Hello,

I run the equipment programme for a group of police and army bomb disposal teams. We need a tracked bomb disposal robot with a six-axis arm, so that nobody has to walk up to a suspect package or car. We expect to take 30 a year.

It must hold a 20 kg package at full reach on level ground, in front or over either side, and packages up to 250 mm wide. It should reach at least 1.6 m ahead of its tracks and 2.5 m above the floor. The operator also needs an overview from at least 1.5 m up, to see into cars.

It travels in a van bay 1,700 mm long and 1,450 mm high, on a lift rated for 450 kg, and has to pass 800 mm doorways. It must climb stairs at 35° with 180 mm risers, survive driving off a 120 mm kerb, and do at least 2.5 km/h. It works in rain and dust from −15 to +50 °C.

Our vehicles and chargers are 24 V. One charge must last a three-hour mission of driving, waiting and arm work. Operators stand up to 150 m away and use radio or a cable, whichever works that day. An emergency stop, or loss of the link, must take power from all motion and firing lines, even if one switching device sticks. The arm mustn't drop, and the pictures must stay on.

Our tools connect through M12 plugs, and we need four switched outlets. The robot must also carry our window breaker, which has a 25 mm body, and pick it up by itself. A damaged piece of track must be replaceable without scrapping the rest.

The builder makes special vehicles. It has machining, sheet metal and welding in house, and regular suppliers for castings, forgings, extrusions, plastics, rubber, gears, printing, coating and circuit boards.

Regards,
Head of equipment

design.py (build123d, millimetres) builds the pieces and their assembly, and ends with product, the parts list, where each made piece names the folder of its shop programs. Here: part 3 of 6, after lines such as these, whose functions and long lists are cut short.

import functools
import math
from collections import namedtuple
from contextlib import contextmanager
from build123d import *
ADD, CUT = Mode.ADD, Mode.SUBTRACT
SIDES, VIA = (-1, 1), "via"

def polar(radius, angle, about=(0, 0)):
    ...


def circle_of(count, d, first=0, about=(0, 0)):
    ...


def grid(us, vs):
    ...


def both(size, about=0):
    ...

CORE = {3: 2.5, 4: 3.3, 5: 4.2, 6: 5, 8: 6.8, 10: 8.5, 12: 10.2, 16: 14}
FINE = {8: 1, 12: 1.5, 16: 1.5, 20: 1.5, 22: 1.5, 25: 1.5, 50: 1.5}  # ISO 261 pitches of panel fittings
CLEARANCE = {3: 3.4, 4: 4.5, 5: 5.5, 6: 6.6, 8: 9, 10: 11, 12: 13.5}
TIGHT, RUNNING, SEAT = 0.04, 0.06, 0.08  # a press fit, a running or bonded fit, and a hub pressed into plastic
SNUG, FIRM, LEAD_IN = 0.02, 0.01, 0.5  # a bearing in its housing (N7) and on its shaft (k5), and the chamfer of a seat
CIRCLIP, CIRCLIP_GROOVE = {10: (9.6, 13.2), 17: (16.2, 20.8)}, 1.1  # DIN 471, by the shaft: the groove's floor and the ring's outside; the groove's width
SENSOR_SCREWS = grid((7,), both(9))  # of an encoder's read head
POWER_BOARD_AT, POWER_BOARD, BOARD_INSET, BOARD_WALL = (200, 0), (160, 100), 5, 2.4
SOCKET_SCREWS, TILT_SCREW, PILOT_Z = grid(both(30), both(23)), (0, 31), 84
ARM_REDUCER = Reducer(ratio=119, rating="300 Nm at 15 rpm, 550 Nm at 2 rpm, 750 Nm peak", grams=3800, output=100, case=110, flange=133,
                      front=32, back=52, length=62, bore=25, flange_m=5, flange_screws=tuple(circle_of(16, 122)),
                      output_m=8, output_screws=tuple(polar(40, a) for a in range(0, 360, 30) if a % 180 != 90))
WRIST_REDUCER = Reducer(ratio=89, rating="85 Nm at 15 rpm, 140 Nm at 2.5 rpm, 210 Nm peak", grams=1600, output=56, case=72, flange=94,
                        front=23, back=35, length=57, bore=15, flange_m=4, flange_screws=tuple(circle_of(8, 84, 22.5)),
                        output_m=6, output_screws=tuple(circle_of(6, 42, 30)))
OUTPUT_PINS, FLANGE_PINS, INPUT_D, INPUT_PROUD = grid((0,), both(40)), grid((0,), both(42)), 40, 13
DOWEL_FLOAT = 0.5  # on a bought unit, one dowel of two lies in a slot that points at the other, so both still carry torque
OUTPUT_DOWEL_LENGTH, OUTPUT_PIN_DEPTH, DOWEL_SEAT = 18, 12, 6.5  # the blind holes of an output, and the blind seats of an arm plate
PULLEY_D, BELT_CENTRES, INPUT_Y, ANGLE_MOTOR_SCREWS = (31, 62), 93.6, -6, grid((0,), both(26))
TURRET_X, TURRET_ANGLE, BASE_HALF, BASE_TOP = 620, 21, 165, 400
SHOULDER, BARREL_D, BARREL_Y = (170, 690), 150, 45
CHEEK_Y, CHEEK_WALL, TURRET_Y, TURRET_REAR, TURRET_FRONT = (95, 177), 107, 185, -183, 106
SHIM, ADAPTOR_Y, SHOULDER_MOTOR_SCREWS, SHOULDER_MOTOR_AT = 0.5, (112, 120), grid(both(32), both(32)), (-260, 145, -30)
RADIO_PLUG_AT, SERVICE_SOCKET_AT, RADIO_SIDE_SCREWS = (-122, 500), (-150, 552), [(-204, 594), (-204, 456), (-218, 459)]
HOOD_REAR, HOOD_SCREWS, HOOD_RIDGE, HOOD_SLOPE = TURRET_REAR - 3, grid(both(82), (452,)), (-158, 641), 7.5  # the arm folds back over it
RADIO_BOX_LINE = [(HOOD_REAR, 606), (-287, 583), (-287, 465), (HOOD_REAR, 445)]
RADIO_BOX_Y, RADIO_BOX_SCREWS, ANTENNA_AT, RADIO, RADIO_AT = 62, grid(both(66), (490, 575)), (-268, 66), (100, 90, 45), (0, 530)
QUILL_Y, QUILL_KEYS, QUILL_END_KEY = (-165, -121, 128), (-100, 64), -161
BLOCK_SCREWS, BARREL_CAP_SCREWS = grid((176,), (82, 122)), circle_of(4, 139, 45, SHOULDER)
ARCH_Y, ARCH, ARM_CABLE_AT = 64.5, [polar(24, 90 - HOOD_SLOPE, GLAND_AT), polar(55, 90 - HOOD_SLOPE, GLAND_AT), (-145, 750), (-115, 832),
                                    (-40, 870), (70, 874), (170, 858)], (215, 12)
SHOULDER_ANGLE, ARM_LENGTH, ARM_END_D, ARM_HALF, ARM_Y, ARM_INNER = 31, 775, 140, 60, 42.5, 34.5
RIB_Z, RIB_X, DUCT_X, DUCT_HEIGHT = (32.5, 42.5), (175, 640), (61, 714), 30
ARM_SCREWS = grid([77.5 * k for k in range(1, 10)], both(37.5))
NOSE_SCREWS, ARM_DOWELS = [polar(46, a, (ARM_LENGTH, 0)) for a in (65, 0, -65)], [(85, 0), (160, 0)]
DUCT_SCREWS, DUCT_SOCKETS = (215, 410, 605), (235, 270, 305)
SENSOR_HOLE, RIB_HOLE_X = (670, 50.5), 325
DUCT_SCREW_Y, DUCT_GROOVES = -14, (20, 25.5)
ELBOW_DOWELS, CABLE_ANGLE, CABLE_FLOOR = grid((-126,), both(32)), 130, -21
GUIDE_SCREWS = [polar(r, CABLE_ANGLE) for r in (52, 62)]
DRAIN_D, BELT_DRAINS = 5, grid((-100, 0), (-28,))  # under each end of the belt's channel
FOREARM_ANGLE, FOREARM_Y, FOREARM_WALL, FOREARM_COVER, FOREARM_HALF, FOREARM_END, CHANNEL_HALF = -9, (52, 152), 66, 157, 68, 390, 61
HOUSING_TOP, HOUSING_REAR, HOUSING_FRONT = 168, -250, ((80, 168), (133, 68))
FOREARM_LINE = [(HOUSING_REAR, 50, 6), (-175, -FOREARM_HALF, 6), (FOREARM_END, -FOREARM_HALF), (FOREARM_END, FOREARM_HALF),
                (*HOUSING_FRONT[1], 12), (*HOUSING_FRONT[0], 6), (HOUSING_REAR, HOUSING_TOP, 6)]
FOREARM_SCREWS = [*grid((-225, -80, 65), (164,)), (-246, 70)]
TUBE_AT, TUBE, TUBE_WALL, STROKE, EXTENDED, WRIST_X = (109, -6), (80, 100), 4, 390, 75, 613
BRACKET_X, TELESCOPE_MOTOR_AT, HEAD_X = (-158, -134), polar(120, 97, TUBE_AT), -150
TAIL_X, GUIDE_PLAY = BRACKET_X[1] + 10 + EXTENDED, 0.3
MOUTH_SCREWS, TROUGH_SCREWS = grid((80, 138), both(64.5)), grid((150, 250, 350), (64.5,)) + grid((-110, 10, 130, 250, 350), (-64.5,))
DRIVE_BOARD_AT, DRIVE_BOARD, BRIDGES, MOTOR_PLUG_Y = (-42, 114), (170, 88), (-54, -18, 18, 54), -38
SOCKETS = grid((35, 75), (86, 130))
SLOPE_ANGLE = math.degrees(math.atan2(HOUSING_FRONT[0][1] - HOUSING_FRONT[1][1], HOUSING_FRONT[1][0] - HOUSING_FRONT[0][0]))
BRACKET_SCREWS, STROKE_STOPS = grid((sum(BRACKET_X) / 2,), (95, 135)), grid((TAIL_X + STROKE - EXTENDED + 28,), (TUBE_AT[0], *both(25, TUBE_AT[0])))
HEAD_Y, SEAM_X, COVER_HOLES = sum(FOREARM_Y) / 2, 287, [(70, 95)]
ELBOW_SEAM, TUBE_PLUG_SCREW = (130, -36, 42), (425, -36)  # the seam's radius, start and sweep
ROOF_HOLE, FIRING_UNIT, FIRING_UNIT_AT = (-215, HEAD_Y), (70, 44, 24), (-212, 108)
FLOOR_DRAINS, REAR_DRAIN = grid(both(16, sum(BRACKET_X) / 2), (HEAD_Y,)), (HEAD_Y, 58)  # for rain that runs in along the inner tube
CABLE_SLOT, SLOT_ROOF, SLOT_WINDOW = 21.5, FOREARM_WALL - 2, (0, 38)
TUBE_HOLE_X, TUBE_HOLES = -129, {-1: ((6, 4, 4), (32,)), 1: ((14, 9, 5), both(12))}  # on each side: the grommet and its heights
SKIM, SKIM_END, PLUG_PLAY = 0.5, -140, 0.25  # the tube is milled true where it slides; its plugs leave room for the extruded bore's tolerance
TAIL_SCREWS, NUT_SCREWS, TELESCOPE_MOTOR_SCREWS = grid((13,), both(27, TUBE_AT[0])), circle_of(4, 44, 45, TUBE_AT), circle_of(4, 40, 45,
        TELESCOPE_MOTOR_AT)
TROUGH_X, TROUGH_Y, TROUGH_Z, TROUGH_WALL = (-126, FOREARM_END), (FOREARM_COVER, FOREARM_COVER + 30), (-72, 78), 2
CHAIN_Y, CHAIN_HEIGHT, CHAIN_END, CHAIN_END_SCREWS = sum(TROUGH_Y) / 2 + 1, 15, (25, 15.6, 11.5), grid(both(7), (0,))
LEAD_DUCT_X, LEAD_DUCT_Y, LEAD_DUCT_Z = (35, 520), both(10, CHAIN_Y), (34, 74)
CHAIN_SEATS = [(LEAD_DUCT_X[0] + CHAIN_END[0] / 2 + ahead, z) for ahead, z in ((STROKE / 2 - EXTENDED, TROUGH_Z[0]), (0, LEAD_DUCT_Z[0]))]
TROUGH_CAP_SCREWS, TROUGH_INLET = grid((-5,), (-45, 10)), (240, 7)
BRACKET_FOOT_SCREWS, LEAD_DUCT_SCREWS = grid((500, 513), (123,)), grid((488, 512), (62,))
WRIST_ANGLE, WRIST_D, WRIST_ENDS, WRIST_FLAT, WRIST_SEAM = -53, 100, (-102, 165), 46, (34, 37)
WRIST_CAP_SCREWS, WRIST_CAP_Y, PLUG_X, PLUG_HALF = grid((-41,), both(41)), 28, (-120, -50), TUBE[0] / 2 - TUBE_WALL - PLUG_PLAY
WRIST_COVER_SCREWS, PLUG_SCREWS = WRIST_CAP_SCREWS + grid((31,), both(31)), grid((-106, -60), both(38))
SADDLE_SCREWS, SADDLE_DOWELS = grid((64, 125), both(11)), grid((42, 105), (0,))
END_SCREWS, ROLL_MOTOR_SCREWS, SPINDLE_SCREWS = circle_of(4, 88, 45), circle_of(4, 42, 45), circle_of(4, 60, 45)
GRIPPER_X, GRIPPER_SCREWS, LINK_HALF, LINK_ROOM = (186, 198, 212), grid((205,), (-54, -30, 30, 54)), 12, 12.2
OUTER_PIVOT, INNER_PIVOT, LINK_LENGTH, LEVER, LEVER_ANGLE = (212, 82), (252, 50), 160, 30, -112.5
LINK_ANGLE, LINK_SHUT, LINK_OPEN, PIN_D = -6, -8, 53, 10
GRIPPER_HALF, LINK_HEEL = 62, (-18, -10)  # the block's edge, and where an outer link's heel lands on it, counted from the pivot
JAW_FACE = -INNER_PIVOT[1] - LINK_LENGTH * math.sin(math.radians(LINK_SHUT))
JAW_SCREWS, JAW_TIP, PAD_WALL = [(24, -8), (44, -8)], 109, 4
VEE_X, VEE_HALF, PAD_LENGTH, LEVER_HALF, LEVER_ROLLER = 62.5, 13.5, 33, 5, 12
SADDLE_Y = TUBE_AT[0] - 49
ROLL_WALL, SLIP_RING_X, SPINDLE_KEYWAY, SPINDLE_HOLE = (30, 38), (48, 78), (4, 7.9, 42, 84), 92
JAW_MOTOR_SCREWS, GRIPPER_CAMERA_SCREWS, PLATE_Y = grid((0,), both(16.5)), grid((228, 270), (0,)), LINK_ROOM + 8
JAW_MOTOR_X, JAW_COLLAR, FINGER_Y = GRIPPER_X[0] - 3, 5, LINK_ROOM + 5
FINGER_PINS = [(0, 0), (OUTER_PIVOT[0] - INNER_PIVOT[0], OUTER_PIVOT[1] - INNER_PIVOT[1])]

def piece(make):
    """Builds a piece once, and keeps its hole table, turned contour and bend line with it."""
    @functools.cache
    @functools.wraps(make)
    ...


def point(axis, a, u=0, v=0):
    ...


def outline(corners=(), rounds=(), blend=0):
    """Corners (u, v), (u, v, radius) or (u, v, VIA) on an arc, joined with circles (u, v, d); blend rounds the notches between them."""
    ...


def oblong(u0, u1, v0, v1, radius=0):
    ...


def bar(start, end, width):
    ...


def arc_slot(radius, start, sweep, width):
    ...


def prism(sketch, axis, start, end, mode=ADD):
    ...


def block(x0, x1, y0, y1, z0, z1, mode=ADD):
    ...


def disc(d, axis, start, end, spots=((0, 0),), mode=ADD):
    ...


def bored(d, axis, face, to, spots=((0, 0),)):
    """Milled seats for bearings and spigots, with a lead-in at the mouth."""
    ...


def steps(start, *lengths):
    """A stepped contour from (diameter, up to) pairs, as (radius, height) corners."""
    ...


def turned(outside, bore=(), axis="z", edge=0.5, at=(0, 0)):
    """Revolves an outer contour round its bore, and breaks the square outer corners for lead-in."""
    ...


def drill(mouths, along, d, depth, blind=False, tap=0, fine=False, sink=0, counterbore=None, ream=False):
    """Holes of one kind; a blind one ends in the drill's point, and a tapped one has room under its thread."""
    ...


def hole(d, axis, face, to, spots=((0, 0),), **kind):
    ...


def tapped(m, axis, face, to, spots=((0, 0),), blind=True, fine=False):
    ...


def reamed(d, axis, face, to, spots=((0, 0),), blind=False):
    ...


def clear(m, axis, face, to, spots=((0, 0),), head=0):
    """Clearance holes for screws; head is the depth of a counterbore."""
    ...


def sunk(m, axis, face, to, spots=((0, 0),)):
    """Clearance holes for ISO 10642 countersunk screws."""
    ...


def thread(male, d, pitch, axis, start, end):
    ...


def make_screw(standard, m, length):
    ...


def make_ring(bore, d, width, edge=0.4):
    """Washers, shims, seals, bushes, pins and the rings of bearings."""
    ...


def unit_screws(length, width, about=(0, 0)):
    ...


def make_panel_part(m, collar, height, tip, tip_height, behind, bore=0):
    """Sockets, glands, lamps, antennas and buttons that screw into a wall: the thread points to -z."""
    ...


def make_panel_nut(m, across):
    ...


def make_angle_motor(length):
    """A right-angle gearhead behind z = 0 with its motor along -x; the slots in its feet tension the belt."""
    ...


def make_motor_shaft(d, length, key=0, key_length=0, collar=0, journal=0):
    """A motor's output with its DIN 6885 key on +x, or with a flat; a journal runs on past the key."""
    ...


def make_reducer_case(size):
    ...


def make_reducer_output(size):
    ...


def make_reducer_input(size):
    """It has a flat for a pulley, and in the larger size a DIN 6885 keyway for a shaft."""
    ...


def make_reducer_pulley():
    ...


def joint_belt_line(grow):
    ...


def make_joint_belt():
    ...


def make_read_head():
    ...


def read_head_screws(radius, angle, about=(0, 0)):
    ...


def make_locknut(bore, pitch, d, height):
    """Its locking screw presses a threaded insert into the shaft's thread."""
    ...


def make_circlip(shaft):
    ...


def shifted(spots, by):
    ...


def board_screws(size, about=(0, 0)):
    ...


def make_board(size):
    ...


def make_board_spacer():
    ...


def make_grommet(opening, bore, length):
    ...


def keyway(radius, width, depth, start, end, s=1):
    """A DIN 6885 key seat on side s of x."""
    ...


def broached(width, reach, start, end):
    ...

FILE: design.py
@piece
def make_radio_side(s):
    top, rear_top, rear_low, low = RADIO_BOX_LINE
    lug = [(ANTENNA_AT[0] + 10, 589.6), (ANTENNA_AT[0] + 10, 610), (ANTENNA_AT[0] - 10, 610), (ANTENNA_AT[0] - 10, 585)] if s > 0 else []
    with BuildPart() as side:
        prism(outline([top, *lug, (*rear_top, 5), (*rear_low, 5), low]), "y", s * RADIO_BOX_Y, s * (RADIO_BOX_Y + 8))
        tapped(4, "x", HOOD_REAR, HOOD_REAR - 11, [(y, z) for y, z in RADIO_BOX_SCREWS if y * s > 0])
        if s > 0:
            tapped(5, "z", 610, 598, [ANTENNA_AT], blind=False)
            hole(CORE[5], "z", 610, 577, [ANTENNA_AT], blind=True)
            hole(8, "y", RADIO_BOX_Y, RADIO_BOX_Y + 4, [(ANTENNA_AT[0], 577)], blind=True)
        else:
            tapped(4, "y", -RADIO_BOX_Y - 8, -RADIO_BOX_Y, RADIO_SIDE_SCREWS, blind=False)
    return side.part


@piece
def make_turret_camera():
    with BuildPart() as camera:
        turned(steps(-9, (12, 0), (26, 22)))
        with Locations(Pos(-5, 0, 46) * Rot(0, 65, 0)):
            Cylinder(25, 82)
            with Locations((0, 0, 41)):
                Cylinder(19, 8, mode=CUT)
        thread(True, 12, FINE[12], "z", 0, -9)
    return camera.part


@piece
def make_angle_plug():
    with BuildPart() as plug:
        turned(steps(-9, (12, 0), (20, 16)))
        turned(steps(-42, (10, -32), (15, -16), (19, 11)), axis="x", at=(0, 22))
        thread(True, 12, FINE[12], "z", 0, -9)
    return plug.part


@piece
def make_conduit_elbow():
    with BuildPart() as elbow:
        turned(steps(-13, (25, 0), (36, 39)))
        turned(steps(-55, (29, -40), (32, 0)), axis="x", at=(0, ARCH_Y - ARM_Y))
        disc(20, "z", -13, 35, mode=CUT)
        disc(30, "z", 3, 35, mode=CUT)
        disc(25, "x", -55, 0, [(0, ARCH_Y - ARM_Y)], CUT)
        thread(True, 25, FINE[25], "z", 0, -13)
    return elbow.part


# ---------------------------------------------------------------- shoulder; round pieces lie along z, which counts from the arm's middle
@piece
def make_barrel():
    """It shrouds a reducer, and takes the screws that clamp the reducer's flange to the cheek."""
    size = ARM_REDUCER
    flange = ARM_Y + size.front
    with BuildPart() as barrel:
        turned(steps(BARREL_Y, (BARREL_D - 6, BARREL_Y + 12), (BARREL_D, CHEEK_Y[0] - SHIM)),
               steps(BARREL_Y, (size.output + 1, ARM_Y + 10), (size.case + 0.1, flange), (size.flange + 0.4, CHEEK_Y[0] - SHIM)))
        tapped(size.flange_m, "z", flange, flange - 14, size.flange_screws)
    return barrel.part


@piece
def make_shoulder_shim():
    """Its gauge is chosen once arm and floor are measured, so that the two reducers' bearings aren't pressed against each other."""
    with BuildPart() as shim:
        disc(ARM_REDUCER.flange, "z", 0, SHIM)
        disc(ARM_REDUCER.case + 1, "z", 0, SHIM, mode=CUT)
        disc(CLEARANCE[5], "z", 0, SHIM, ARM_REDUCER.flange_screws, CUT)
    return shim.part


@piece
def make_reducer_adaptor():
    """On the right it carries the gearmotor, on the left the encoder's read head."""
    rim, face = ADAPTOR_Y
    with BuildPart() as adaptor:
        turned(steps(CHEEK_WALL - 2, (ARM_REDUCER.case - RUNNING, CHEEK_WALL), (130, rim), (108, face)), steps(CHEEK_WALL - 2, (44, face)))
        clear(5, "z", rim, CHEEK_WALL, ARM_REDUCER.flange_screws)
        tapped(6, "z", face, CHEEK_WALL - 2, SHOULDER_MOTOR_SCREWS, blind=False)
        tapped(3, "z", face, face - 7, read_head_screws(19, 90))
    return adaptor.part


@piece
def make_shoulder_motor():
    """A sealed hypoid gearhead with a hollow output; y is up."""
    (rear, middle, drop), near, far = SHOULDER_MOTOR_AT, ADAPTOR_Y[1], CHEEK_Y[1] - 1
    with BuildPart() as case:
        prism(outline([(-72, -60, 4), (20, -60, 10), (42, -36, 10), (42, 42, 10), (-42, 42, 10), (-42, 0), (-72, 0, 4)]), "z", near, far)
        disc(43.9, "z", near - 2, near)
        turned(steps(rear, (54, rear + 20), (60, -76), (46, -72)), axis="x", at=(drop, middle))
        disc(34.1, "z", near - 2, far, mode=CUT)
        disc(40.1, "z", near + 0.95, near + 6.95, mode=CUT)
        clear(6, "z", far, near, SHOULDER_MOTOR_SCREWS, head=8)
    return case.part


@piece
def make_barrel_cap():
    with BuildPart() as cap:
        turned([(BARREL_D / 2, TURRET_Y), (BARREL_D / 2, 218), (BARREL_D / 2 - 2, 220)], steps(TURRET_Y, (130, 216)) + [(0, 216), (0, 220)])
        clear(4, "z", 220, TURRET_Y, shifted(BARREL_CAP_SCREWS, [-c for c in SHOULDER]))
    return cap.part


@piece
def make_quill():
    """It joins the gearmotor to the inputs of both reducers."""
    end, shoulder, far = QUILL_Y
    with BuildPart() as quill:
        turned(steps(end + 0.5, (20, shoulder), (ARM_REDUCER.bore, far)))
        keyway(10, 6, 3.5, QUILL_END_KEY, QUILL_END_KEY + 36)
        for start in QUILL_KEYS:
            keyway(ARM_REDUCER.bore / 2, 8, 4, start, start + 36)
        tapped(6, "z", end + 0.5, end + 15)
    return quill.part


# ---------------------------------------------------------------- upper arm
def arm_screws(start, end, about=0):
    return [(x - about, z) for x, z in ARM_SCREWS if start < x < end]


@piece
def make_arm_plate(s):
    inner, outer, seat = s * ARM_INNER, s * ARM_Y, s * (ARM_Y - DOWEL_SEAT)
    with BuildPart() as plate:
        prism(outline([(0, -ARM_HALF), (ARM_LENGTH, -ARM_HALF), (ARM_LENGTH, ARM_HALF), (0, ARM_HALF)],
                      [(x, 0, ARM_END_D) for x in (0, ARM_LENGTH)], 40), "y", inner, outer)
        disc(40, "y", inner, outer, mode=CUT)
        clear(8, "y", inner, outer, ARM_REDUCER.output_screws)
        reamed(8, "y", outer, inner, shifted(ELBOW_DOWELS, (ARM_LENGTH, 0)))
        disc(8, "y", outer, seat, OUTPUT_PINS[1:], CUT)
        prism(bar(*grid((0,), both(DOWEL_FLOAT, OUTPUT_PINS[0][1])), 8), "y", outer, seat, CUT)
        sunk(5, "y", outer, inner, ARM_SCREWS + (NOSE_SCREWS if s < 0 else []))
        reamed(12, "y", outer, inner, ARM_DOWELS)
        if s > 0:
            disc(ARM_REDUCER.case + 0.6, "y", inner, outer, [(ARM_LENGTH, 0)], CUT)
            tapped(3, "y", outer, inner, read_head_screws(56, 180, (ARM_LENGTH, 0)), blind=False)
            disc(25.4, "y", inner, outer, [ARM_CABLE_AT], CUT)
            hole(12, "y", outer, inner, [SENSOR_HOLE])
    return plate.part


@piece
def make_shoulder_hub():
    with BuildPart() as hub:
        prism(outline([(0, -RIB_Z[1]), (RIB_X[0], -RIB_Z[1]), (RIB_X[0], RIB_Z[1]), (0, RIB_Z[1])], [(0, 0, ARM_END_D)], 9), "y", *both(ARM_INNER))
        disc(120, "y", *both(ARM_INNER), mode=CUT)
        prism(oblong(100, 145, -26, 26, 10), "y", *both(ARM_INNER), CUT)
        reamed(12, "y", ARM_INNER, -ARM_INNER, ARM_DOWELS)
        for s in SIDES:
            tapped(5, "y", s * ARM_INNER, s * (ARM_INNER - 14), arm_screws(0, RIB_X[0]))
    return hub.part


@piece
def make_arm_rib():
    half = (RIB_Z[1] - RIB_Z[0]) / 2
    with BuildPart() as rib:
        block(RIB_X[0] + 0.2, RIB_X[1] - 0.2, *both(ARM_INNER), -half, half)
        hole(24, "z", half, -half, [(RIB_HOLE_X, 0)])
        tapped(4, "z", half, -half, grid(DUCT_SCREWS, (DUCT_SCREW_Y,)), blind=False)
        for s in SIDES:
            tapped(5, "y", s * ARM_INNER, s * (ARM_INNER - 14), [(x, 0) for x, z in arm_screws(*RIB_X) if z > 0])
    return rib.part


@piece
def make_duct(sockets):
    half = ARM_INNER - 0.5
    with BuildPart() as duct:
        block(DUCT_X[0], DUCT_X[1], -half, half, 0, DUCT_HEIGHT)
        block(DUCT_X[0], DUCT_X[1], 3 - half, half - 3, 0, DUCT_HEIGHT - 3, CUT)
        sunk(4, "z", DUCT_HEIGHT, DUCT_HEIGHT - 3, grid(DUCT_SCREWS, (DUCT_SCREW_Y,)))
        if sockets:
            hole(12.5, "z", DUCT_HEIGHT, DUCT_HEIGHT - 3, grid(DUCT_SOCKETS, (12,)))
        else:
            for z in DUCT_GROOVES:
                block(*DUCT_X, -half, 0.8 - half, *both(1.5, z), CUT)
            hole(13, "y", half, half - 3, shifted([SENSOR_HOLE], (0, -RIB_Z[1])))
    return duct.part


def joint_pockets(size, back, front, far, tail):
    """A reducer's seat from the front of a block, its gearmotor's from the far face, and the belt's channel from the back."""
    flange = INPUT_Y + size.length - size.back
    bored(size.flange + 0.4, "y", front, flange)
    bored(size.case, "y", flange, INPUT_Y - 1)
    tapped(size.flange_m, "y", flange, flange - 13, size.flange_screws)
    prism(oblong(*both(22, -BELT_CENTRES), -32, 32, 7), "y", far, INPUT_Y, CUT)
    block(tail, -BELT_CENTRES, INPUT_Y - 1, far, -21, 21, CUT)
    tapped(4, "y", INPUT_Y, INPUT_Y - 12, shifted(ANGLE_MOTOR_SCREWS, (-BELT_CENTRES, 0)))
    prism(Face(joint_belt_line(6)), "y", back, INPUT_Y, CUT)
    return flange


@piece
def make_elbow_block():
    tail = RIB_X[1] - ARM_LENGTH
    with BuildPart() as nose:
        prism(outline([(tail, -RIB_Z[1]), (0, -RIB_Z[1]), (0, RIB_Z[1]), (tail, RIB_Z[1])], [(0, 0, ARM_END_D)], 9), "y", *both(ARM_INNER))
        joint_pockets(ARM_REDUCER, -ARM_INNER, ARM_INNER, ARM_INNER, tail)
        prism(bar((0, 0), polar(95, CABLE_ANGLE), 26), "y", -ARM_INNER, CABLE_FLOOR, CUT)
        tapped(3, "y", CABLE_FLOOR, CABLE_FLOOR + 7, GUIDE_SCREWS)
        for at, under in zip(BELT_DRAINS, (RIB_Z[1], ARM_END_D / 2)):
            hole(DRAIN_D, "z", -under, -under / 3, [at])
        reamed(8, "y", ARM_INNER, -ARM_INNER, ELBOW_DOWELS)
        tapped(5, "y", -ARM_INNER, 14 - ARM_INNER, shifted(NOSE_SCREWS, (-ARM_LENGTH, 0)))
        for s in SIDES:
            tapped(5, "y", s * ARM_INNER, s * (ARM_INNER - 14), arm_screws(RIB_X[1], ARM_LENGTH, ARM_LENGTH))
    return nose.part


@piece
def make_elbow_cable_guide():
    """It stands still in the reducer's hollow input, and keeps the cables off input and belt."""
    back, end = CABLE_FLOOR - 2.5, INPUT_Y + ARM_REDUCER.length - 5
    with BuildPart() as guide:
        prism(bar((0, 0), polar(56, CABLE_ANGLE), 25.4), "y", back, CABLE_FLOOR)
        disc(ARM_REDUCER.bore - 2, "y", CABLE_FLOOR, end)
        hole(20, "y", back, end, sink=23)
        sunk(3, "y", back, CABLE_FLOOR, GUIDE_SCREWS)
    return guide.part


# ---------------------------------------------------------------- forearm
HOUSING_FACE = Pos(*point("y", 0, *HOUSING_FRONT[0])) * Rot(0, SLOPE_ANGLE, 0)


@piece
def make_forearm():
    """The elbow's cables turn in a groove behind the channel's wall, so that the tail guide can't reach their bend.
    From its window on they are bedded on the slot's floor in PU sealant, which isn't drawn"""
    near, far = FOREARM_Y
    roof = HOUSING_TOP - 8
    with BuildPart() as arm:
        prism(outline(FOREARM_LINE), "y", near, far)
        prism(outline([(FOREARM_END, -CHANNEL_HALF), (FOREARM_END, CHANNEL_HALF), (BRACKET_X[1], CHANNEL_HALF), (BRACKET_X[1], roof),
                       (HOUSING_REAR + 8, roof, 11), (HOUSING_REAR + 8, 52, 11), (-171, -CHANNEL_HALF, 11)]), "y",
              FOREARM_WALL, far, CUT)
        block(BRACKET_X[1], -100, FOREARM_WALL, far, FOREARM_HALF, roof, CUT)
        prism(outline([(BRACKET_X[1], FOREARM_HALF, 11), (124, FOREARM_HALF, 11), (75, roof, 11), (BRACKET_X[1], roof, 11)]), "y", near + 6, far, CUT)
        prism(bar((0, 0), SLOT_WINDOW, CABLE_SLOT), "y", near, SLOT_ROOF, CUT)
        prism(bar(SLOT_WINDOW, (0, 80), CABLE_SLOT), "y", near + 4, far, CUT)
        bored(ARM_REDUCER.output, "y", near, near + 4)
        disc(30, "y", near, SLOT_ROOF, mode=CUT)
        prism(bar((SEAM_X, -80), (SEAM_X, 80), 3), "y", near, near + 0.6, CUT)
        prism(arc_slot(*ELBOW_SEAM, 3), "y", near, near + 0.6, CUT)
        sunk(8, "y", FOREARM_WALL, near + 4, ARM_REDUCER.output_screws)
        tapped(4, "y", far, far - 12, FOREARM_SCREWS + TROUGH_SCREWS)
        tapped(3, "x", FOREARM_END, FOREARM_END - 8, MOUTH_SCREWS)
        sunk(5, "z", HOUSING_TOP, roof, BRACKET_SCREWS)
        sunk(5, "z", -FOREARM_HALF, -CHANNEL_HALF, BRACKET_SCREWS)
        tapped(5, "z", HOUSING_TOP, roof, shifted(SOCKET_SCREWS, (HEAD_X, HEAD_Y)), blind=False)
        tapped(6, "z", FOREARM_HALF, CHANNEL_HALF, STROKE_STOPS, blind=False)
        hole(12, "z", HOUSING_TOP, roof, [ROOF_HOLE])
        hole(DRAIN_D, "z", -FOREARM_HALF, 1 - CHANNEL_HALF, FLOOR_DRAINS)
        hole(DRAIN_D, "x", HOUSING_REAR, HOUSING_REAR + 9, [REAR_DRAIN])
        drill([(HOUSING_FACE * Pos(*at, 0)).position for at in SOCKETS],
              (-math.sin(math.radians(SLOPE_ANGLE)), 0, -math.cos(math.radians(SLOPE_ANGLE))), 12, 8.6, tap=12, fine=True)
    return arm.part


def firing_unit_screws():
    return unit_screws(FIRING_UNIT[1], FIRING_UNIT[0], FIRING_UNIT_AT)


@piece
def make_forearm_cover():
    inner = FOREARM_Y[1]
    with BuildPart() as cover:
        prism(outline(FOREARM_LINE), "y", inner, FOREARM_COVER)
        disc(14, "y", inner, FOREARM_COVER, COVER_HOLES, CUT)
        clear(4, "y", FOREARM_COVER, inner, FOREARM_SCREWS + TROUGH_SCREWS)
        tapped(3, "y", inner, FOREARM_COVER, board_screws(DRIVE_BOARD, DRIVE_BOARD_AT), blind=False)
        sunk(4, "y", FOREARM_COVER, inner, firing_unit_screws())
    return cover.part


@piece
def make_trough():
    """The chain's loop, 53 in radius or six diameters of the lead, rolls 195 along it."""
    (inner, outer), (low, high), wall = TROUGH_Y, TROUGH_Z, TROUGH_WALL
    with BuildPart() as trough:
        block(*TROUGH_X, inner, outer, low, high)
        block(*TROUGH_X, inner + wall, outer - wall, low + wall, high - wall, CUT)
        hole(30, "y", outer, outer - wall, [TROUGH_INLET])
        hole(8, "y", outer, outer - wall, TROUGH_SCREWS)
        clear(4, "y", inner, inner + wall, TROUGH_SCREWS)
        clear(4, "y", outer, outer - wall, trough_cap_screws())
        sunk(3, "z", low, low + wall, chain_end_screws(0))
    return trough.part


def trough_cap_screws():
    return [(end + s * x, z) for s, end in zip(SIDES, TROUGH_X) for x, z in TROUGH_CAP_SCREWS]


def chain_end_screws(k):
    return shifted(CHAIN_END_SCREWS, (CHAIN_SEATS[k][0], CHAIN_Y))


@piece
def make_trough_cap(s):
    """The duct slides through the front one."""
    inner, outer = TROUGH_Y[0] + TROUGH_WALL + 0.4, TROUGH_Y[1] - TROUGH_WALL
    with BuildPart() as cap:
        block(0, 4 * s, *TROUGH_Y, *TROUGH_Z)
        block(0, -10 * s, inner, outer, TROUGH_Z[0] + TROUGH_WALL + 0.4, LEAD_DUCT_Z[0] - 4)
        if s > 0:
            prism(oblong(LEAD_DUCT_Y[0] - 1, LEAD_DUCT_Y[1] + 1, LEAD_DUCT_Z[0] - 1.5, LEAD_DUCT_Z[1] + 1.5, 2.2), "x", 0, 4, CUT)
        tapped(4, "y", outer, outer - 15, [(s * x, z) for x, z in TROUGH_CAP_SCREWS])
    return cap.part


@piece
def make_lead_duct():
    (inner, outer), (low, high), wall = LEAD_DUCT_Y, LEAD_DUCT_Z, TROUGH_WALL
    with BuildPart() as duct:
        block(*LEAD_DUCT_X, inner, outer, low, high)
        block(*LEAD_DUCT_X, inner + wall, outer - wall, low + wall, high - wall, CUT)
        hole(8, "y", outer, outer - wall, LEAD_DUCT_SCREWS)
        clear(4, "y", inner, inner + wall, LEAD_DUCT_SCREWS)
        sunk(3, "z", low, low + wall, chain_end_screws(1))
    return duct.part


@piece
def make_duct_bracket():
    foot, face, top = TUBE_AT[1] + TUBE[1] / 2, LEAD_DUCT_Y[0], LEAD_DUCT_Z[1]
    with BuildPart() as bracket:
        prism(outline([(115, foot), (face, foot), (face, top), (face - 14, top), (face - 14, foot + 6), (115, foot + 6)]), "x",
              LEAD_DUCT_X[1] - 40, LEAD_DUCT_X[1])
        sunk(5, "z", foot + 6, foot, BRACKET_FOOT_SCREWS)
        tapped(4, "y", face, face - 14, LEAD_DUCT_SCREWS, blind=False)
    return bracket.part


@piece
def make_chain_end():
    length, width, rise = CHAIN_END
    with BuildPart() as end:
        block(*both(length / 2), *both(width / 2), 0, rise + CHAIN_HEIGHT / 2)
        disc(10, "x", *both(length / 2), [(0, rise)], CUT)
        tapped(3, "z", 0, rise - 4, CHAIN_END_SCREWS, blind=False)
    return end.part


def tube_section(grow=0, radius=TUBE_WALL):
    return oblong(*both(TUBE[0] / 2 + grow, TUBE_AT[0]), *both(TUBE[1] / 2 + grow, TUBE_AT[1]), radius)


def channel_section(play):
    return oblong(FOREARM_WALL + play, FOREARM_Y[1] - play, *both(CHANNEL_HALF - play), 1)


def tube_way(play, start, end):
    """A guide's opening, which bears on the tube's milled faces and is drilled clear of its extruded corners.
    The guides' plies lie across the tube, where they grow as aluminium does: their play of 0.3 changes by 0.02 from -20 to 60 C."""
    prism(tube_section(play - SKIM, TUBE_WALL + 0.2), "x", start, end, CUT)
    disc(8.4, "x", start, end, grid(*[both(size / 2 - 3.5, middle) for size, middle in zip(TUBE, TUBE_AT)]), CUT)


@piece
def make_inner_tube():
    y, z = TUBE_AT
    with BuildPart() as tube:
        prism(tube_section(), "x", TAIL_X, WRIST_X + PLUG_X[1])
        prism(tube_section(-TUBE_WALL, 0), "x", TAIL_X, WRIST_X + PLUG_X[1], CUT)
        clear(6, "z", z + TUBE[1] / 2 - SKIM, z + TUBE[1] / 2 - TUBE_WALL, shifted(TAIL_SCREWS, (TAIL_X, 0)))
        clear(5, "z", z + TUBE[1] / 2, z + TUBE[1] / 2 - TUBE_WALL, BRACKET_FOOT_SCREWS)
        face = y - TUBE[0] / 2 + SKIM
        prism(bar((TAIL_X, z), (WRIST_X + SKIM_END - 3, z), 3), "y", face - SKIM, face + 0.4, CUT)
        tapped(6, "y", face, face - SKIM + TUBE_WALL, [TUBE_PLUG_SCREW], blind=False)
        for s in SIDES:
            side, top, ((opening, _, _), heights) = y + s * TUBE[0] / 2, z + s * TUBE[1] / 2, TUBE_HOLES[s]
            block(TAIL_X, WRIST_X + SKIM_END, side, side - s * SKIM, *both(TUBE[1], z), CUT)
            block(TAIL_X, WRIST_X + SKIM_END, *both(TUBE[0], y), top, top - s * SKIM, CUT)
            hole(opening, "y", side, side - s * TUBE_WALL, shifted(grid((TUBE_HOLE_X,), heights), (WRIST_X, z)))
            sunk(5, "y", side, side - s * TUBE_WALL, shifted(PLUG_SCREWS, (WRIST_X, z)))
    return tube.part


@piece
def make_tail_guide():
    with BuildPart() as guide:
        prism(channel_section(GUIDE_PLAY / 2), "x", 0, 25)
        tube_way(0.05, 0, 25)
        hole(10.1, "z", CHANNEL_HALF - GUIDE_PLAY / 2, TUBE_AT[1] + TUBE[1] / 2 - SKIM, TAIL_SCREWS)
    return guide.part


@piece
def make_mouth_guide():
    with BuildPart() as guide:
        prism(oblong(FOREARM_Y[0], FOREARM_COVER, *both(FOREARM_HALF), 2), "x", 0, 6)
        prism(channel_section(0.1), "x", -25, 0)
        tube_way(GUIDE_PLAY / 2, -25, 6)
        clear(3, "x", 6, 0, MOUTH_SCREWS)
    return guide.part


@piece
def make_tail_block():
    top = TUBE_AT[1] + TUBE[1] / 2 - TUBE_WALL - PLUG_PLAY
    with BuildPart() as tail:
        prism(tube_section(-TUBE_WALL - PLUG_PLAY, 2), "x", 0, 28)
        bored(32, "x", 0, 28, [TUBE_AT])
        tapped(5, "x", 0, 13, NUT_SCREWS)
        tapped(6, "z", top, top - 14, TAIL_SCREWS)
    return tail.part


@piece
def make_screw_bracket():
    rear, front = BRACKET_X
    with BuildPart() as bracket:
        block(rear, front, FOREARM_WALL + 0.1, FOREARM_Y[1] - 0.1, 0.05 - CHANNEL_HALF, HOUSING_TOP - 8.05)
        prism(oblong(80, 138, 28, 78, 8), "x", rear, front, CUT)
        disc(27, "x", rear, front, [TUBE_AT], CUT)
        bored(26, "x", front, rear, [TELESCOPE_MOTOR_AT])
        bored(32 - SNUG, "x", rear, rear + 9, [TUBE_AT])  # ISO 15 bearings 7002
        bored(32 - SNUG, "x", front, front - 9, [TUBE_AT])
        clear(4, "x", rear, front, TELESCOPE_MOTOR_SCREWS, head=10)
        tapped(5, "z", HOUSING_TOP - 8.05, HOUSING_TOP - 22, BRACKET_SCREWS)
        tapped(5, "z", 0.05 - CHANNEL_HALF, 15 - CHANNEL_HALF, BRACKET_SCREWS)
    return bracket.part


@piece
def make_lead_screw():
    """Its journal ends inside the rear bearing, so that the self-locking nut sets the pair's preload through the pulley."""
    rear, front = BRACKET_X
    with BuildPart() as screw:
        turned(steps(rear - 35, (12, rear + 1), (15, front), (20, TAIL_X + STROKE - EXTENDED + 30)))
        block(5, 6, -6, 6, rear - 8, rear - 0.5, CUT)
        thread(True, 12, 1.75, "z", rear - 35, rear - 16)
    return screw.part


@piece
def make_lead_nut():
    with BuildPart() as nut:
        turned(steps(-10, (56, 0), (31.9, 28)), steps(-10, (20.2, 28)))
        clear(5, "z", -10, 0, circle_of(4, 44, 45), head=5.5)
    return nut.part


@piece
def make_pulley():
    with BuildPart() as pulley:
        turned(steps(-19, (36, -18), (PULLEY_D[0], -7), (36, -6), (24, -1), (19, 0)), steps(-19, (12, 0)))
        with Locations((0, 0, -12.5)), PolarLocations(PULLEY_D[0] / 2, 20):
            Box(2.4, 2.4, 11, mode=CUT)
        tapped(4, "x", 12, 5.6, [(0, -3.5)], blind=False)
    return pulley.part


@piece
def make_belt():
    with BuildPart() as belt:
        prism(bar(TUBE_AT, TELESCOPE_MOTOR_AT, PULLEY_D[0] + 3), "x", -17.75, -7.75)
        prism(bar(TUBE_AT, TELESCOPE_MOTOR_AT, PULLEY_D[0]), "x", -17.75, -7.75, CUT)
    return belt.part


# ---------------------------------------------------------------- wrist; at the pitch joint y counts from the inner tube's middle toward the gripper
@piece
def make_diamond_pin(d, length):
    """Its head bears on two lands, along x, and is relieved across them."""
    with BuildPart() as pin:
        turned(steps(0, (d + SNUG, length / 2), (d - 0.03, length)), edge=0.4)
        for s in SIDES:
            prism(outline([(-0.7 * d, 0), (0, s * 0.4 * d), (0.7 * d, 0), (0.7 * d, s * d), (-0.7 * d, s * d)]), "z", length / 2, length, CUT)
    return pin.part


def wrist_nose():
    half = TUBE[1] / 2
    return outline([(PLUG_X[1], -half), (0, -half), (half, 0, VIA), (0, half), (PLUG_X[1], half)])


@piece
def make_wrist_block():
    height = TUBE[1] / 2 - TUBE_WALL - PLUG_PLAY
    with BuildPart() as nose:
        prism(wrist_nose(), "y", -PLUG_HALF, WRIST_CAP_Y)
        block(*PLUG_X, *both(PLUG_HALF), *both(height))
        flange = joint_pockets(WRIST_REDUCER, -PLUG_HALF, WRIST_CAP_Y, PLUG_HALF, PLUG_X[0])
        reamed(4, "y", flange, flange - 10, FLANGE_PINS, blind=True)
        tapped(4, "y", WRIST_CAP_Y, WRIST_CAP_Y - 10, WRIST_CAP_SCREWS)
        tapped(4, "y", -PLUG_HALF, 10 - PLUG_HALF, WRIST_COVER_SCREWS)
        tapped(5, "z", -height, 11 - height, [(x - WRIST_X, TUBE_AT[0] - y) for x, y in BRACKET_FOOT_SCREWS])
        for s in SIDES:
            tapped(5, "y", s * PLUG_HALF, s * (PLUG_HALF - 10), PLUG_SCREWS)
    return nose.part


@piece
def make_wrist_cap():
    side = TUBE[0] / 2
    with BuildPart() as cap:
        prism(wrist_nose(), "y", WRIST_CAP_Y, side)
        bored(WRIST_REDUCER.case + 0.1, "y", WRIST_CAP_Y, side)
        clear(4, "y", side, WRIST_CAP_Y, WRIST_CAP_SCREWS)
        sunk(4, "y", side, WRIST_CAP_Y, WRIST_REDUCER.flange_screws)
        tapped(3, "y", side, side - 6, read_head_screws(33, 180))
    return cap.part


@piece
def make_wrist_cover():
    """It closes the belt's channel, and its tube leads the cable through the reducer's hollow input."""
    side, end = TUBE[0] / 2, INPUT_Y + WRIST_REDUCER.length - 3
    with BuildPart() as cover:
        prism(wrist_nose(), "y", -side, -PLUG_HALF)
        turned(steps(-PLUG_HALF, (22, INPUT_Y - INPUT_PROUD - 2), (WRIST_REDUCER.bore - 1.6, end)), axis="y", edge=0)
        hole(10, "y", -side, end, counterbore=(14, 8))
        sunk(4, "y", -side, -PLUG_HALF, WRIST_COVER_SCREWS)
    return cover.part


@piece
def make_saddle():
    with BuildPart() as saddle:
        prism(outline([(0, -20), (135, -20, 6), (135, 20, 6), (0, 20)], [(0, 0, 66)], 8), "y", WRIST_FLAT, SADDLE_Y)
        bored(WRIST_REDUCER.output, "y", SADDLE_Y, SADDLE_Y - 2)
        hole(12, "y", WRIST_FLAT, SADDLE_Y - 2)
        sunk(6, "y", WRIST_FLAT, SADDLE_Y - 2, WRIST_REDUCER.output_screws)
        reamed(6, "y", WRIST_FLAT, SADDLE_Y, SADDLE_DOWELS)
        clear(6, "y", SADDLE_Y, WRIST_FLAT, SADDLE_SCREWS, head=6.5)
    return saddle.part


@piece
def make_wrist_housing():
    rear, front = WRIST_ENDS
    with BuildPart() as housing:
        turned(steps(rear, (WRIST_D, WRIST_SEAM[0]), (WRIST_D - 1, WRIST_SEAM[1]), (WRIST_D, front)),
               steps(rear, (76, ROLL_WALL[0]), (0, ROLL_WALL[1]), (76, front - 13), (80, front)), axis="x")  # crossed roller bearing RB5013
        block(-35, 138, WRIST_FLAT, WRIST_D, *both(WRIST_D), CUT)
        reamed(25, "x", *ROLL_WALL)
        hole(14, "y", WRIST_FLAT, 36)
        tapped(6, "y", WRIST_FLAT, 34, SADDLE_SCREWS, blind=False)
        reamed(6, "y", WRIST_FLAT, 37, SADDLE_DOWELS)
        hole(4, "y", -WRIST_D / 2, -37, [(sum(SLIP_RING_X) / 2, 0)], tap=4, sink=8.96)
        clear(4, "x", ROLL_WALL[1], ROLL_WALL[0], ROLL_MOTOR_SCREWS)
        hole(10, "x", ROLL_WALL[1], ROLL_WALL[0], [(0, 32)])
        tapped(4, "x", rear, rear + 10, END_SCREWS)
        tapped(4, "x", front, front - 10, END_SCREWS)
    return housing.part


@piece
def make_slip_ring(rotor):
    with BuildPart() as ring:
        if rotor:
            turned(steps(0, (50, 3), (44, 27), (50, 30)), steps(0, (30, 30)))
        else:
            turned(steps(3.1, (70, 26.9)), steps(3.1, (44.6, 26.9)))
            hole(5, "y", -35, -28, [(0, 15)])  # takes the screw that keeps it from turning
    return ring.part


@piece
def make_wrist_lid():
    with BuildPart() as lid:
        turned([(WRIST_D / 2 - 1, -8), (WRIST_D / 2, -7), *steps(0, (WRIST_D, 0), (76 - RUNNING, 3))[1:]], axis="x")
        sunk(4, "x", -8, 0, END_SCREWS)
    return lid.part


@piece
def make_wrist_collar():
    with BuildPart() as collar:
        turned(steps(0, (WRIST_D, 8), (72, 11)), steps(0, (63, 2), (56.6, 11)), axis="x")
        sunk(4, "x", 8, 0, END_SCREWS)
    return collar.part


@piece
def make_spindle():
    front = GRIPPER_X[0]
    with BuildPart() as spindle:
        turned(steps(42, (30 - RUNNING, SLIP_RING_X[1]), (48, 136), (50, WRIST_ENDS[1]), (56, front - 9), (72, front)),
               steps(42, (0, 84), (42, front)))
        reamed(12, "z", 42, 84)
        thread(True, 50, 1.5, "z", 136, 151)
        broached(*SPINDLE_KEYWAY)
        hole(10, "y", 24, 19, [(0, SPINDLE_HOLE)])
        tapped(5, "z", front, front - 9, SPINDLE_SCREWS, blind=False)
    return spindle.part

# ---------------------------------------------------------------- gripper
@piece
def make_gripper_block():
    rear, step, front = GRIPPER_X
    with BuildPart() as base:
        prism(outline([(-LINK_ROOM, -GRIPPER_HALF), (LINK_ROOM, -GRIPPER_HALF), (LINK_ROOM, GRIPPER_HALF), (-LINK_ROOM, GRIPPER_HALF)],
                      [(0, 0, 76)], 3.2), "x", rear, step)
        block(step, front, *both(LINK_ROOM), *both(GRIPPER_HALF))
        disc(42 - RUNNING, "x", JAW_MOTOR_X, rear)
        disc(26.2, "x", JAW_MOTOR_X, JAW_MOTOR_X + JAW_COLLAR + 8, mode=CUT)
        hole(12.2, "x", front, JAW_MOTOR_X + JAW_COLLAR + 8)
        prism(bar((20, 0), (29, 0), 6.5), "x", JAW_MOTOR_X, step, CUT)
        clear(5, "x", step, rear, SPINDLE_SCREWS, head=5.5)
        clear(4, "x", front, JAW_MOTOR_X, JAW_MOTOR_SCREWS, head=10)
        tapped(5, "y", *both(LINK_ROOM), GRIPPER_SCREWS, blind=False)
    return base.part


@piece
def make_gripper_plate():
    rear, step, _ = GRIPPER_X
    half = [(step, 40), (rear, 40), (rear, 96, 6), (226, 96, 12), (272, 60, 14), (290, 24, 10)]
    with BuildPart() as plate:
        prism(outline(half + [(c[0], -c[1], *c[2:]) for c in half[::-1]]), "y", LINK_ROOM, PLATE_Y)
        sunk(5, "y", PLATE_Y, LINK_ROOM, GRIPPER_SCREWS)
        sunk(4, "y", LINK_ROOM, PLATE_Y, GRIPPER_CAMERA_SCREWS)
        reamed(PIN_D, "y", PLATE_Y, LINK_ROOM, [(x, s * z) for x, z in (OUTER_PIVOT, INNER_PIVOT) for s in SIDES])
    return plate.part


@piece
def make_link(driven):
    with BuildPart() as link:
        prism(bar((0, 0), (LINK_LENGTH, 0), 20), "y", *both(LINK_HALF))
        prism(bar((30, 0), (LINK_LENGTH - 30, 0), 9), "y", *both(LINK_HALF), CUT)
        if driven:
            tip, flank = polar(LEVER, LEVER_ANGLE), math.degrees(math.acos(2.5 / LEVER))
            root = (10 + 10 * math.sin(math.radians(LEVER_ANGLE + flank))) / math.cos(math.radians(LEVER_ANGLE + flank))
            prism(outline([(0, 0), polar(10, LEVER_ANGLE - flank), polar(7.5, LEVER_ANGLE - flank, tip),
                           (*polar(7.5, LEVER_ANGLE, tip), VIA), polar(7.5, LEVER_ANGLE + flank, tip), (root, -10, 5), (20, -10), (20, 0)]),
                  "y", *both(LEVER_HALF))
            reamed(8 - SNUG, "y", LEVER_HALF, -LEVER_HALF, [tip])
        else:  # a heel lies flat on the gripper block when the jaws are fully open
            drop = GRIPPER_HALF - OUTER_PIVOT[1]
            sole = [(math.hypot(u, drop), math.degrees(math.atan2(drop, u)) - LINK_OPEN) for u in LINK_HEEL]
            flanks = [polar(10, angle + s * math.degrees(math.acos(10 / reach))) for s, (reach, angle) in zip(SIDES, sole)]
            prism(outline([(0, 0), flanks[0], *[(*polar(*corner), 2) for corner in sole], flanks[1]]), "y", *both(LINK_HALF))
        reamed(PIN_D + RUNNING, "y", LINK_HALF, -LINK_HALF, [(0, 0), (LINK_LENGTH, 0)])
    return link.part


@piece
def make_pivot_pin(half):
    """Hardened and ground, and pressed through both plates; its head and a circlip keep it in, and tie the plates together."""
    with BuildPart() as pin:
        turned(steps(-half - 2, (14, -half), (PIN_D + SNUG, half + 0.1), (CIRCLIP[PIN_D][0], half + 0.1 + CIRCLIP_GROOVE), (PIN_D + SNUG, half + 3)), edge=0.3)
    return pin.part


@piece
def make_crosshead():
    """A fork at each end straddles a lever, and its slots take the rollers on both ends of the lever's pin."""
    with BuildPart() as head:
        block(-14, 14, *both(LINK_HALF), -31, 31)
        for s in SIDES:
            block(-14, 14, *both(LEVER_HALF + 0.4), 12 * s, 31 * s, CUT)
            prism(bar((0, 19.5 * s), (0, 40 * s), LEVER_ROLLER + 0.1), "y", *both(LINK_HALF), CUT)
        reamed(18, "x", 14, -14)
    return head.part


@piece
def make_jaw_screw():
    """Its thrust collar is turned from the solid, 240 MPa at the peak pull, and its shank has a D-shaped socket for the motor's shaft.
    The DIN 103 thread begins behind a relief, well past the socket: 150 MPa in the core and 140 in the socket's wall."""
    start, shank, end = JAW_MOTOR_X + 4, GRIPPER_X[2] + 4, INNER_PIVOT[0] + 34
    with BuildPart() as screw:
        turned(steps(start, (25, start + JAW_COLLAR), (12, shank), (8.5, shank + 5), (12, end)),
               steps(start, (8, start + 23)) + [(0, start + 23), (0, end)])
        block(3, 4.1, -3, 3, start, start + 23)
    return screw.part


@piece
def make_jaw_nut():
    with BuildPart() as nut:
        turned(steps(-14, (18 + TIGHT, 14), (23, 18)), steps(-14, (12.2, 18)))
    return nut.part


@piece
def make_finger_plate():
    with BuildPart() as plate:
        prism(outline([(-58, 28, 10), (-42, 52, 10), (58, 0, 4), (58, JAW_FACE + 18, 3), (46, JAW_FACE + 6, 3), (-2, JAW_FACE + 6, 8)]), "y", 0, 5)
        reamed(PIN_D, "y", 0, 5, FINGER_PINS)
        clear(5, "y", 0, 5, JAW_SCREWS)
    return plate.part


@piece
def make_jaw():
    face = JAW_FACE + PAD_WALL
    with BuildPart() as jaw:
        vee = [(VEE_X - VEE_HALF, face), (VEE_X, face + VEE_HALF, 4.5), (VEE_X + VEE_HALF, face)]  # it keeps pipes and handles from swivelling
        prism(outline([(14, face), *vee, (JAW_TIP, face), (JAW_TIP, face + 9, 3), (56, 1, 20), (14, 1, 2)]), "y", *both(LINK_ROOM))
        tapped(5, "y", *both(LINK_ROOM), JAW_SCREWS, blind=False)
    return jaw.part


@piece
def make_jaw_pad():
    with BuildPart() as pad:
        prism(oblong(*both(PAD_LENGTH / 2), *both(LINK_HALF), 2), "z", JAW_FACE, JAW_FACE + PAD_WALL)
    return pad.part


@piece
def make_gripper_camera():
    with BuildPart() as camera:
        prism(oblong(PLATE_Y, PLATE_Y + 34, -24, 24, 5), "x", 216, 282)
        disc(32, "x", 222, 286, grid((PLATE_Y + 18,), both(34)))
        disc(24, "x", 280, 286, grid((PLATE_Y + 18,), (-34, 0, 34)), CUT)
        tapped(4, "y", PLATE_Y, PLATE_Y + 8, GRIPPER_CAMERA_SCREWS)
    return camera.part


# ---------------------------------------------------------------- the build sheet: what is fitted where, on which body, and in which order
X, Y, Z = Vector(1, 0, 0), Vector(0, 1, 0), Vector(0, 0, 1)
ALUMINIUM, SHEET_ALUMINIUM, PROFILE, STEEL, STAINLESS, ACETAL = "aluminium 6061-T6", "aluminium 5052-H32", "aluminium 6063-T6", "alloy steel 42CrMo4", "stainless steel 304", "acetal (POM)"
WELDABLE, GEAR_STEEL = "structural steel S355", "case-hardening steel 16MnCr5"
LAMINATE = "phenolic laminate"  # the graphite-filled cotton grade for guide rings
BLACK, DARK, YELLOW, GREY, LIGHT, WHEEL_GREY = "#1d1e22 paint", "#42413d paint", "#e9c712 paint", "#6c6e74 paint", "#b9bbbd paint", "#85868a plastic"
SHEATHS = {"orange": "#f4731c", "black": "#1b1b1d", "white": "#e6e6df", "grey": "#8b8d90", "red": "#c8231b", "violet": "#7a4aa5", "yellow": "#e9c712"}
PIECES, SHAPES, PLACES, BODIES, JOINS, BENCHES = {}, {}, {}, {"hull": []}, [], [[]]
JOINTS, COUPLES, LOOPS, STOPS, SPRINGS, CABLES, DRIVES = [], [], [], [], [], [], []


def made(material=ALUMINIUM, finish=BLACK, **more):
    return {"material": material, "finish": finish, **more}


def bought(name, grams=None, finish="steel", material="steel", **more):
    return {"bought": name, "finish": finish, "material": material, "grams": grams, **more} if grams else {"bought": name}


def solid(name, finish="steel", material="steel"):
    """A bought part that weighs what its shape does."""
    return {"bought": name, "finish": finish, "material": material, "grams": None}


def spot(frame, *at):
    return (frame * Pos(*at)).position


def heading(frame, way):
    return spot(frame, way) - frame.position


def facing(frame, at, out, x=None):
    """A place in a frame whose z points along out."""
    return frame * Plane(at, x_dir=x, z_dir=out).location


def on_face(frame, axis, face, spots, out):
    return [facing(frame, point(axis, face, u, v), point(axis, out)) for u, v in spots]


def enter(name, shape, spec, body, places):
    """Lists new copies of a piece, and gives their names."""
    if spec.get("grams", 0) is None:
        spec = {**spec, "grams": round(shape.volume * (7.85e-3 if spec["material"] in ("steel", "phosphor bronze") else 1.4e-3), 1)}
    extra = {"threads": shape.drawing["threads"]} if "grams" in spec and shape.drawing["threads"] else {}
    PIECES[name] = {**spec, **extra} if "bought" in spec else {"folder": name.lower().replace(" ", "_"), **spec}
    SHAPES[name], before = shape, len(PLACES.setdefault(name, []))
    PLACES[name] += places
    names = [f"{name}-{before + k + 1}" for k in range(len(places))]
    for k, copy in enumerate(names):
        BODIES.setdefault(body if isinstance(body, str) else body[k], []).append(copy)
    return names


def put(names, places, way, travel):
    """One step for the copies that come from the same side; way is in the piece's own coordinates, or a list of moves in the robot's."""
    if isinstance(way, list):
        BENCHES[-1] += [{"put": list(together), "path": way} for together in names]
        return
    ways = {}
    for together, at in zip(names, places):
        ways.setdefault(way if isinstance(way, str) else tuple(round(v, 5) for v in heading(at, way)), []).extend(together)
    BENCHES[-1] += [{"put": copies, "in_place": side} if isinstance(side, str) else {"put": copies, "from": side, "travel": travel}
                    for side, copies in ways.items()]


def join(names, others, kind):
    JOINS.extend([name, others if isinstance(others, str) else others[k * len(others) // len(names)], kind] for k, name in enumerate(names))


def fit(name, shape, spec, body, places, way=Z, travel=300, **joins):
    places = places if isinstance(places, list) else [places]
    names = enter(name, shape, spec, body, places)
    put([[n] for n in names], places, way, travel)
    for kind, others in joins.items():
        join(names, others, kind)
    return names


def fit_unit(spec, places, way, *parts, travel=300):
    """The parts (name, shape, body) of one bought unit, put in together; a part that stands turned or shifted gives its own place."""
    places = places if isinstance(places, list) else [places]
    volume = sum(shape.volume for _, shape, *_ in parts)
    names = [enter(name, shape, {**spec, "grams": round(spec["grams"] * shape.volume / volume, 1)} if spec.get("grams") else spec, body,
                   own or places) for name, shape, body, *own in parts]
    for together, at in zip(zip(*names), places):
        put([together], [at], way, travel)
    return names


def fit_bearing(name, spec, size, shaft_body, housing_body, places, way, shaft=None, housing=None, edge=0.6):
    bore, d, width = size
    race = round(bore + 0.32 * (d - bore), 1)
    inner, outer = fit_unit(spec, places, way, (f"{name} inner ring", make_ring(bore, race, width, edge), shaft_body),
                            (f"{name} outer ring", make_ring(race + 0.6, d, width, edge), housing_body))
    for rings, seat in ((inner, shaft), (outer, housing)):
        if seat:
            join(rings, seat, "press")
    return inner, outer


def screws(name, standard, m, length, body, places, room=12, high_tensile=False):
    """Each goes in with medium thread locker, which also seals those that pass through a wall.
    They are A2-70; the high tensile ones are class 10.9, and clamp bare faces."""
    finish = "blackened steel" if high_tensile else "stainless steel"
    return fit(name, make_screw(standard, m, length), {"bought": f"{standard} M{m}x{length}", "finish": finish}, body, places, Z, length + room)


def dowels(name, d, length, body, places, pressed_into):
    return fit(name, make_ring(0, d, length), bought(f"ISO2338 {d}x{length}"), body, places, Z, length + 12, press=pressed_into)


@contextmanager
def bench(name, way, travel=500):
    """What is fitted inside is built aside, and then comes on as one."""
    BENCHES.append([])
    yield
    built = BENCHES.pop()
    BENCHES[-1] += [{"group": name, "steps": built}, {"put": [f"@{name}"], "from": tuple(way), "travel": travel}]


def hinge(name, on, frame, at, axis, moves=None, **more):
    JOINTS.append({"name": name, "type": "hinge", "on": on, "moves": moves or name, "at": tuple(spot(frame, at)),
                   "axis": tuple(heading(frame, axis)), **more})


def slide(name, on, frame, at, axis, moves=None, **more):
    hinge(name, on, frame, at, axis, moves, **more)
    JOINTS[-1]["type"] = "slide"


def drive(joint, motor, rated, peak, speed, brake=True):
    DRIVES.append({"joint": joint, "by": [motor[0][0], motor[1][0]], "rated": rated, "peak": peak, "speed": speed, "brake": brake})


def cable(d, colour, *runs, radius=None):
    """Runs of (body, frame, corners...); each corner is bent round to the radius, or else to a little over three diameters."""
    corners = [(body, spot(frame, at)) for body, frame, *spots in runs for at in spots]
    legs = [b - a for (_, a), (_, b) in zip(corners, corners[1:])]
    ways = [leg.normalized() for leg in legs]
    wanted = [0, *[(radius or 3.2 * d) * math.tan(math.radians(a.get_angle(b)) / 2) for a, b in zip(ways, ways[1:])], 0]
    share = [min(1, 0.98 * leg.length / (a + b + 1e-6)) for leg, a, b in zip(legs, wanted, wanted[1:])]
    through = [(*corners[0], ways[0])]
    for k, (body, at) in list(enumerate(corners))[1:-1]:
        back = wanted[k] * min(share[k - 1:k + 1])
        through += [(body, at - ways[k - 1] * back, ways[k - 1]), (body, at + ways[k] * back, ways[k])] if back > 0.5 else [(body, at, ways[k])]
    through.append((*corners[-1], ways[-1]))
    CABLES.append({"d": d, "finish": f"{SHEATHS.get(colour, colour)} rubber",
                   "through": [[body, tuple(at), tuple(way)] for body, at, way in through]})


def fit_motor(name, what, grams, case, shaft, on, turns, place, shaft_place=None):
    return fit_unit(bought(what, grams, "black paint"), place, -Z, (name, case, on), (f"{name} shaft", shaft, turns, shaft_place or place))


def fit_reducer(name, size, bodies, place, output_place):
    """Bodies: those of the case, the output and the input."""
    what = bought(f"cycloidal reducer {size.ratio}:1 with main bearings, sealed, size {size.flange}, {size.rating}", size.grams, "blackened steel")
    return fit_unit(what, place, -Z, (name, make_reducer_case(size), bodies[0]), (f"{name} output", make_reducer_output(size), bodies[1], output_place),
                    (f"{name} input", make_reducer_input(size), bodies[2]))


def fit_pulley(body, place, way):
    pulley = fit("Pulley", make_pulley(), bought("flanged toothed pulley AT5, 20 teeth, bore 12", 20, "aluminium", ALUMINIUM), body, place, way)
    screws("Pulley set screw", "ISO4026", 4, 6, body, [facing(place, (11, 0, -3.5), X)])
    return pulley


def fit_belt_drive(name, joint, size, on, moves, frame, moved_frame, gearmotor, grams, length):
    """Gearmotor, belt and reducer of the elbow or the wrist. The slip clutch runs dry in the gearmotor, where it has under 4 Nm to hold."""
    face, out = along_y(frame, -1) * Pos(0, 0, -INPUT_Y), heading(frame, Y)
    motor_at, fast, faster = face * Pos(-BELT_CENTRES, 0, 0), f"{joint} input", f"{joint} motor"
    with bench(f"{joint} reducer", out):
        _, output, sleeve = fit_reducer(f"{name} reducer", size, (on, moves, fast), face * Pos(0, 0, -size.length),
                                        along_y(moved_frame, -1) * Pos(0, 0, -INPUT_Y - size.length))
        large = fit("Reducer pulley", make_reducer_pulley(), bought("toothed pulley AT5, 40 teeth, bore 40", 52, "aluminium", ALUMINIUM), fast, face)
        screws("Reducer pulley screw", "ISO4026", 4, 10, fast, [facing(face, (-9 - INPUT_D / 2, 0, 7), -X)])
    with bench(faster, out):
        motor = fit_motor(f"{name} gearmotor", f"right-angle geared motor 24 V {gearmotor} with slip clutch, brake and encoder", grams,
                          make_angle_motor(length), make_motor_shaft(11.98, 19.5, 0, 12), on, faster, motor_at)
        small = fit_pulley(faster, motor_at * Pos(0, 0, 19.5), Z)
    screws(f"{name} motor screw", "ISO4762", 4, 16, on, on_face(motor_at, "z", -6, ANGLE_MOTOR_SCREWS, -1), 40)
    belt = fit("Joint belt", make_joint_belt(), BELT, on, face, "wound")
    hinge(fast, on, face, (0, 0, -10), Z)
    hinge(faster, on, motor_at, (0, 0, 0), Z)
    COUPLES.extend([{"follows": fast, "drive": joint, "ratio": -size.ratio * round(out.dot(heading(TURRET, Y))), "between": [sleeve[0], output[0]],
                     "unit": True}, {"follows": faster, "drive": fast, "between": [small[0], large[0]], "belt": belt[0]}])
    return motor, output


def fit_locknut(name, sizes, body, place):
    bore, pitch, _, height = sizes
    fit(name, make_locknut(*sizes), solid(f"locknut KMK {bore // 5}, M{bore}x{pitch}, with locking device"), body, place, -Z)
    screws("Locking screw", "ISO4026", 6, 8, body, [facing(place, (bore / 2 + 8, 0, height / 2), X)])


def fit_circlips(shaft, body, places):
    fit(f"Circlip {shaft}", make_circlip(shaft), {**solid(f"stainless circlip DIN 471 {shaft}x1"), "flexible": True}, body, places, Z, 20)


def fit_read_head(body, place):
    fit("Encoder read head", make_read_head(), bought("absolute encoder read head 5 V SSI", 12, "black plastic", "ABS"), body, place)
    screws("Read head screw", "ISO10642", 3, 12, body, on_face(place, "z", 8, SENSOR_SCREWS, 1))


def fit_grommet(sizes, body, places, wall):
    fit(f"Grommet {sizes[0]}", make_grommet(*sizes), solid(f"rubber cable grommet {sizes[0]}x{sizes[1]}", "black rubber", "rubber"), body,
        places, Z, 15, press=wall)


def fit_board(name, size, body, place):
    fit("Board spacer", make_board_spacer(), bought("hexagon spacer M3x8 male-female", 2, "brass", "brass C360"), body,
        on_face(place, "z", 0, board_screws(size), 1), Z, 30)
    fit(name, make_board(size), made("FR4", "green plastic"), body, place * Pos(0, 0, 8))
    screws("Board screw", "ISO4762", 3, 6, body, on_face(place, "z", 8 + BOARD_WALL, board_screws(size), 1))


def fit_panel_nut(m, body, places, wall, travel=40):
    fit(f"Panel nut M{m}", make_panel_nut(m, m + 5), bought(f"panel nut M{m}", 6, "brass", "brass C360"), body,
        [at * Pos(0, 0, -wall) * Rot(180, 0, 0) for at in places], Z, travel)


def fit_panel_part(name, spec, sizes, body, places, wall=0):
    names = fit(name, make_panel_part(*sizes), spec, body, places, Z, 80)
    if wall:
        fit_panel_nut(sizes[0], body, places, wall, max(sizes[5] + 5, 40))
    return names


HULL = Pos()
TURRET = Pos(TURRET_X, 0, 0) * Rot(0, 0, TURRET_ANGLE)
AT_SHOULDER = TURRET * Pos(SHOULDER[0], 0, SHOULDER[1])
UPPER_ARM = AT_SHOULDER * Rot(0, -SHOULDER_ANGLE, 0)
AT_ELBOW = UPPER_ARM * Pos(ARM_LENGTH, 0, 0)
FOREARM = AT_ELBOW * Rot(0, SHOULDER_ANGLE - FOREARM_ANGLE, 0)
AT_WRIST = FOREARM * Pos(WRIST_X, *TUBE_AT) * Rot(180, 0, 0)
WRIST = FOREARM * Pos(WRIST_X, 0, TUBE_AT[1]) * Rot(0, FOREARM_ANGLE - WRIST_ANGLE, 0)
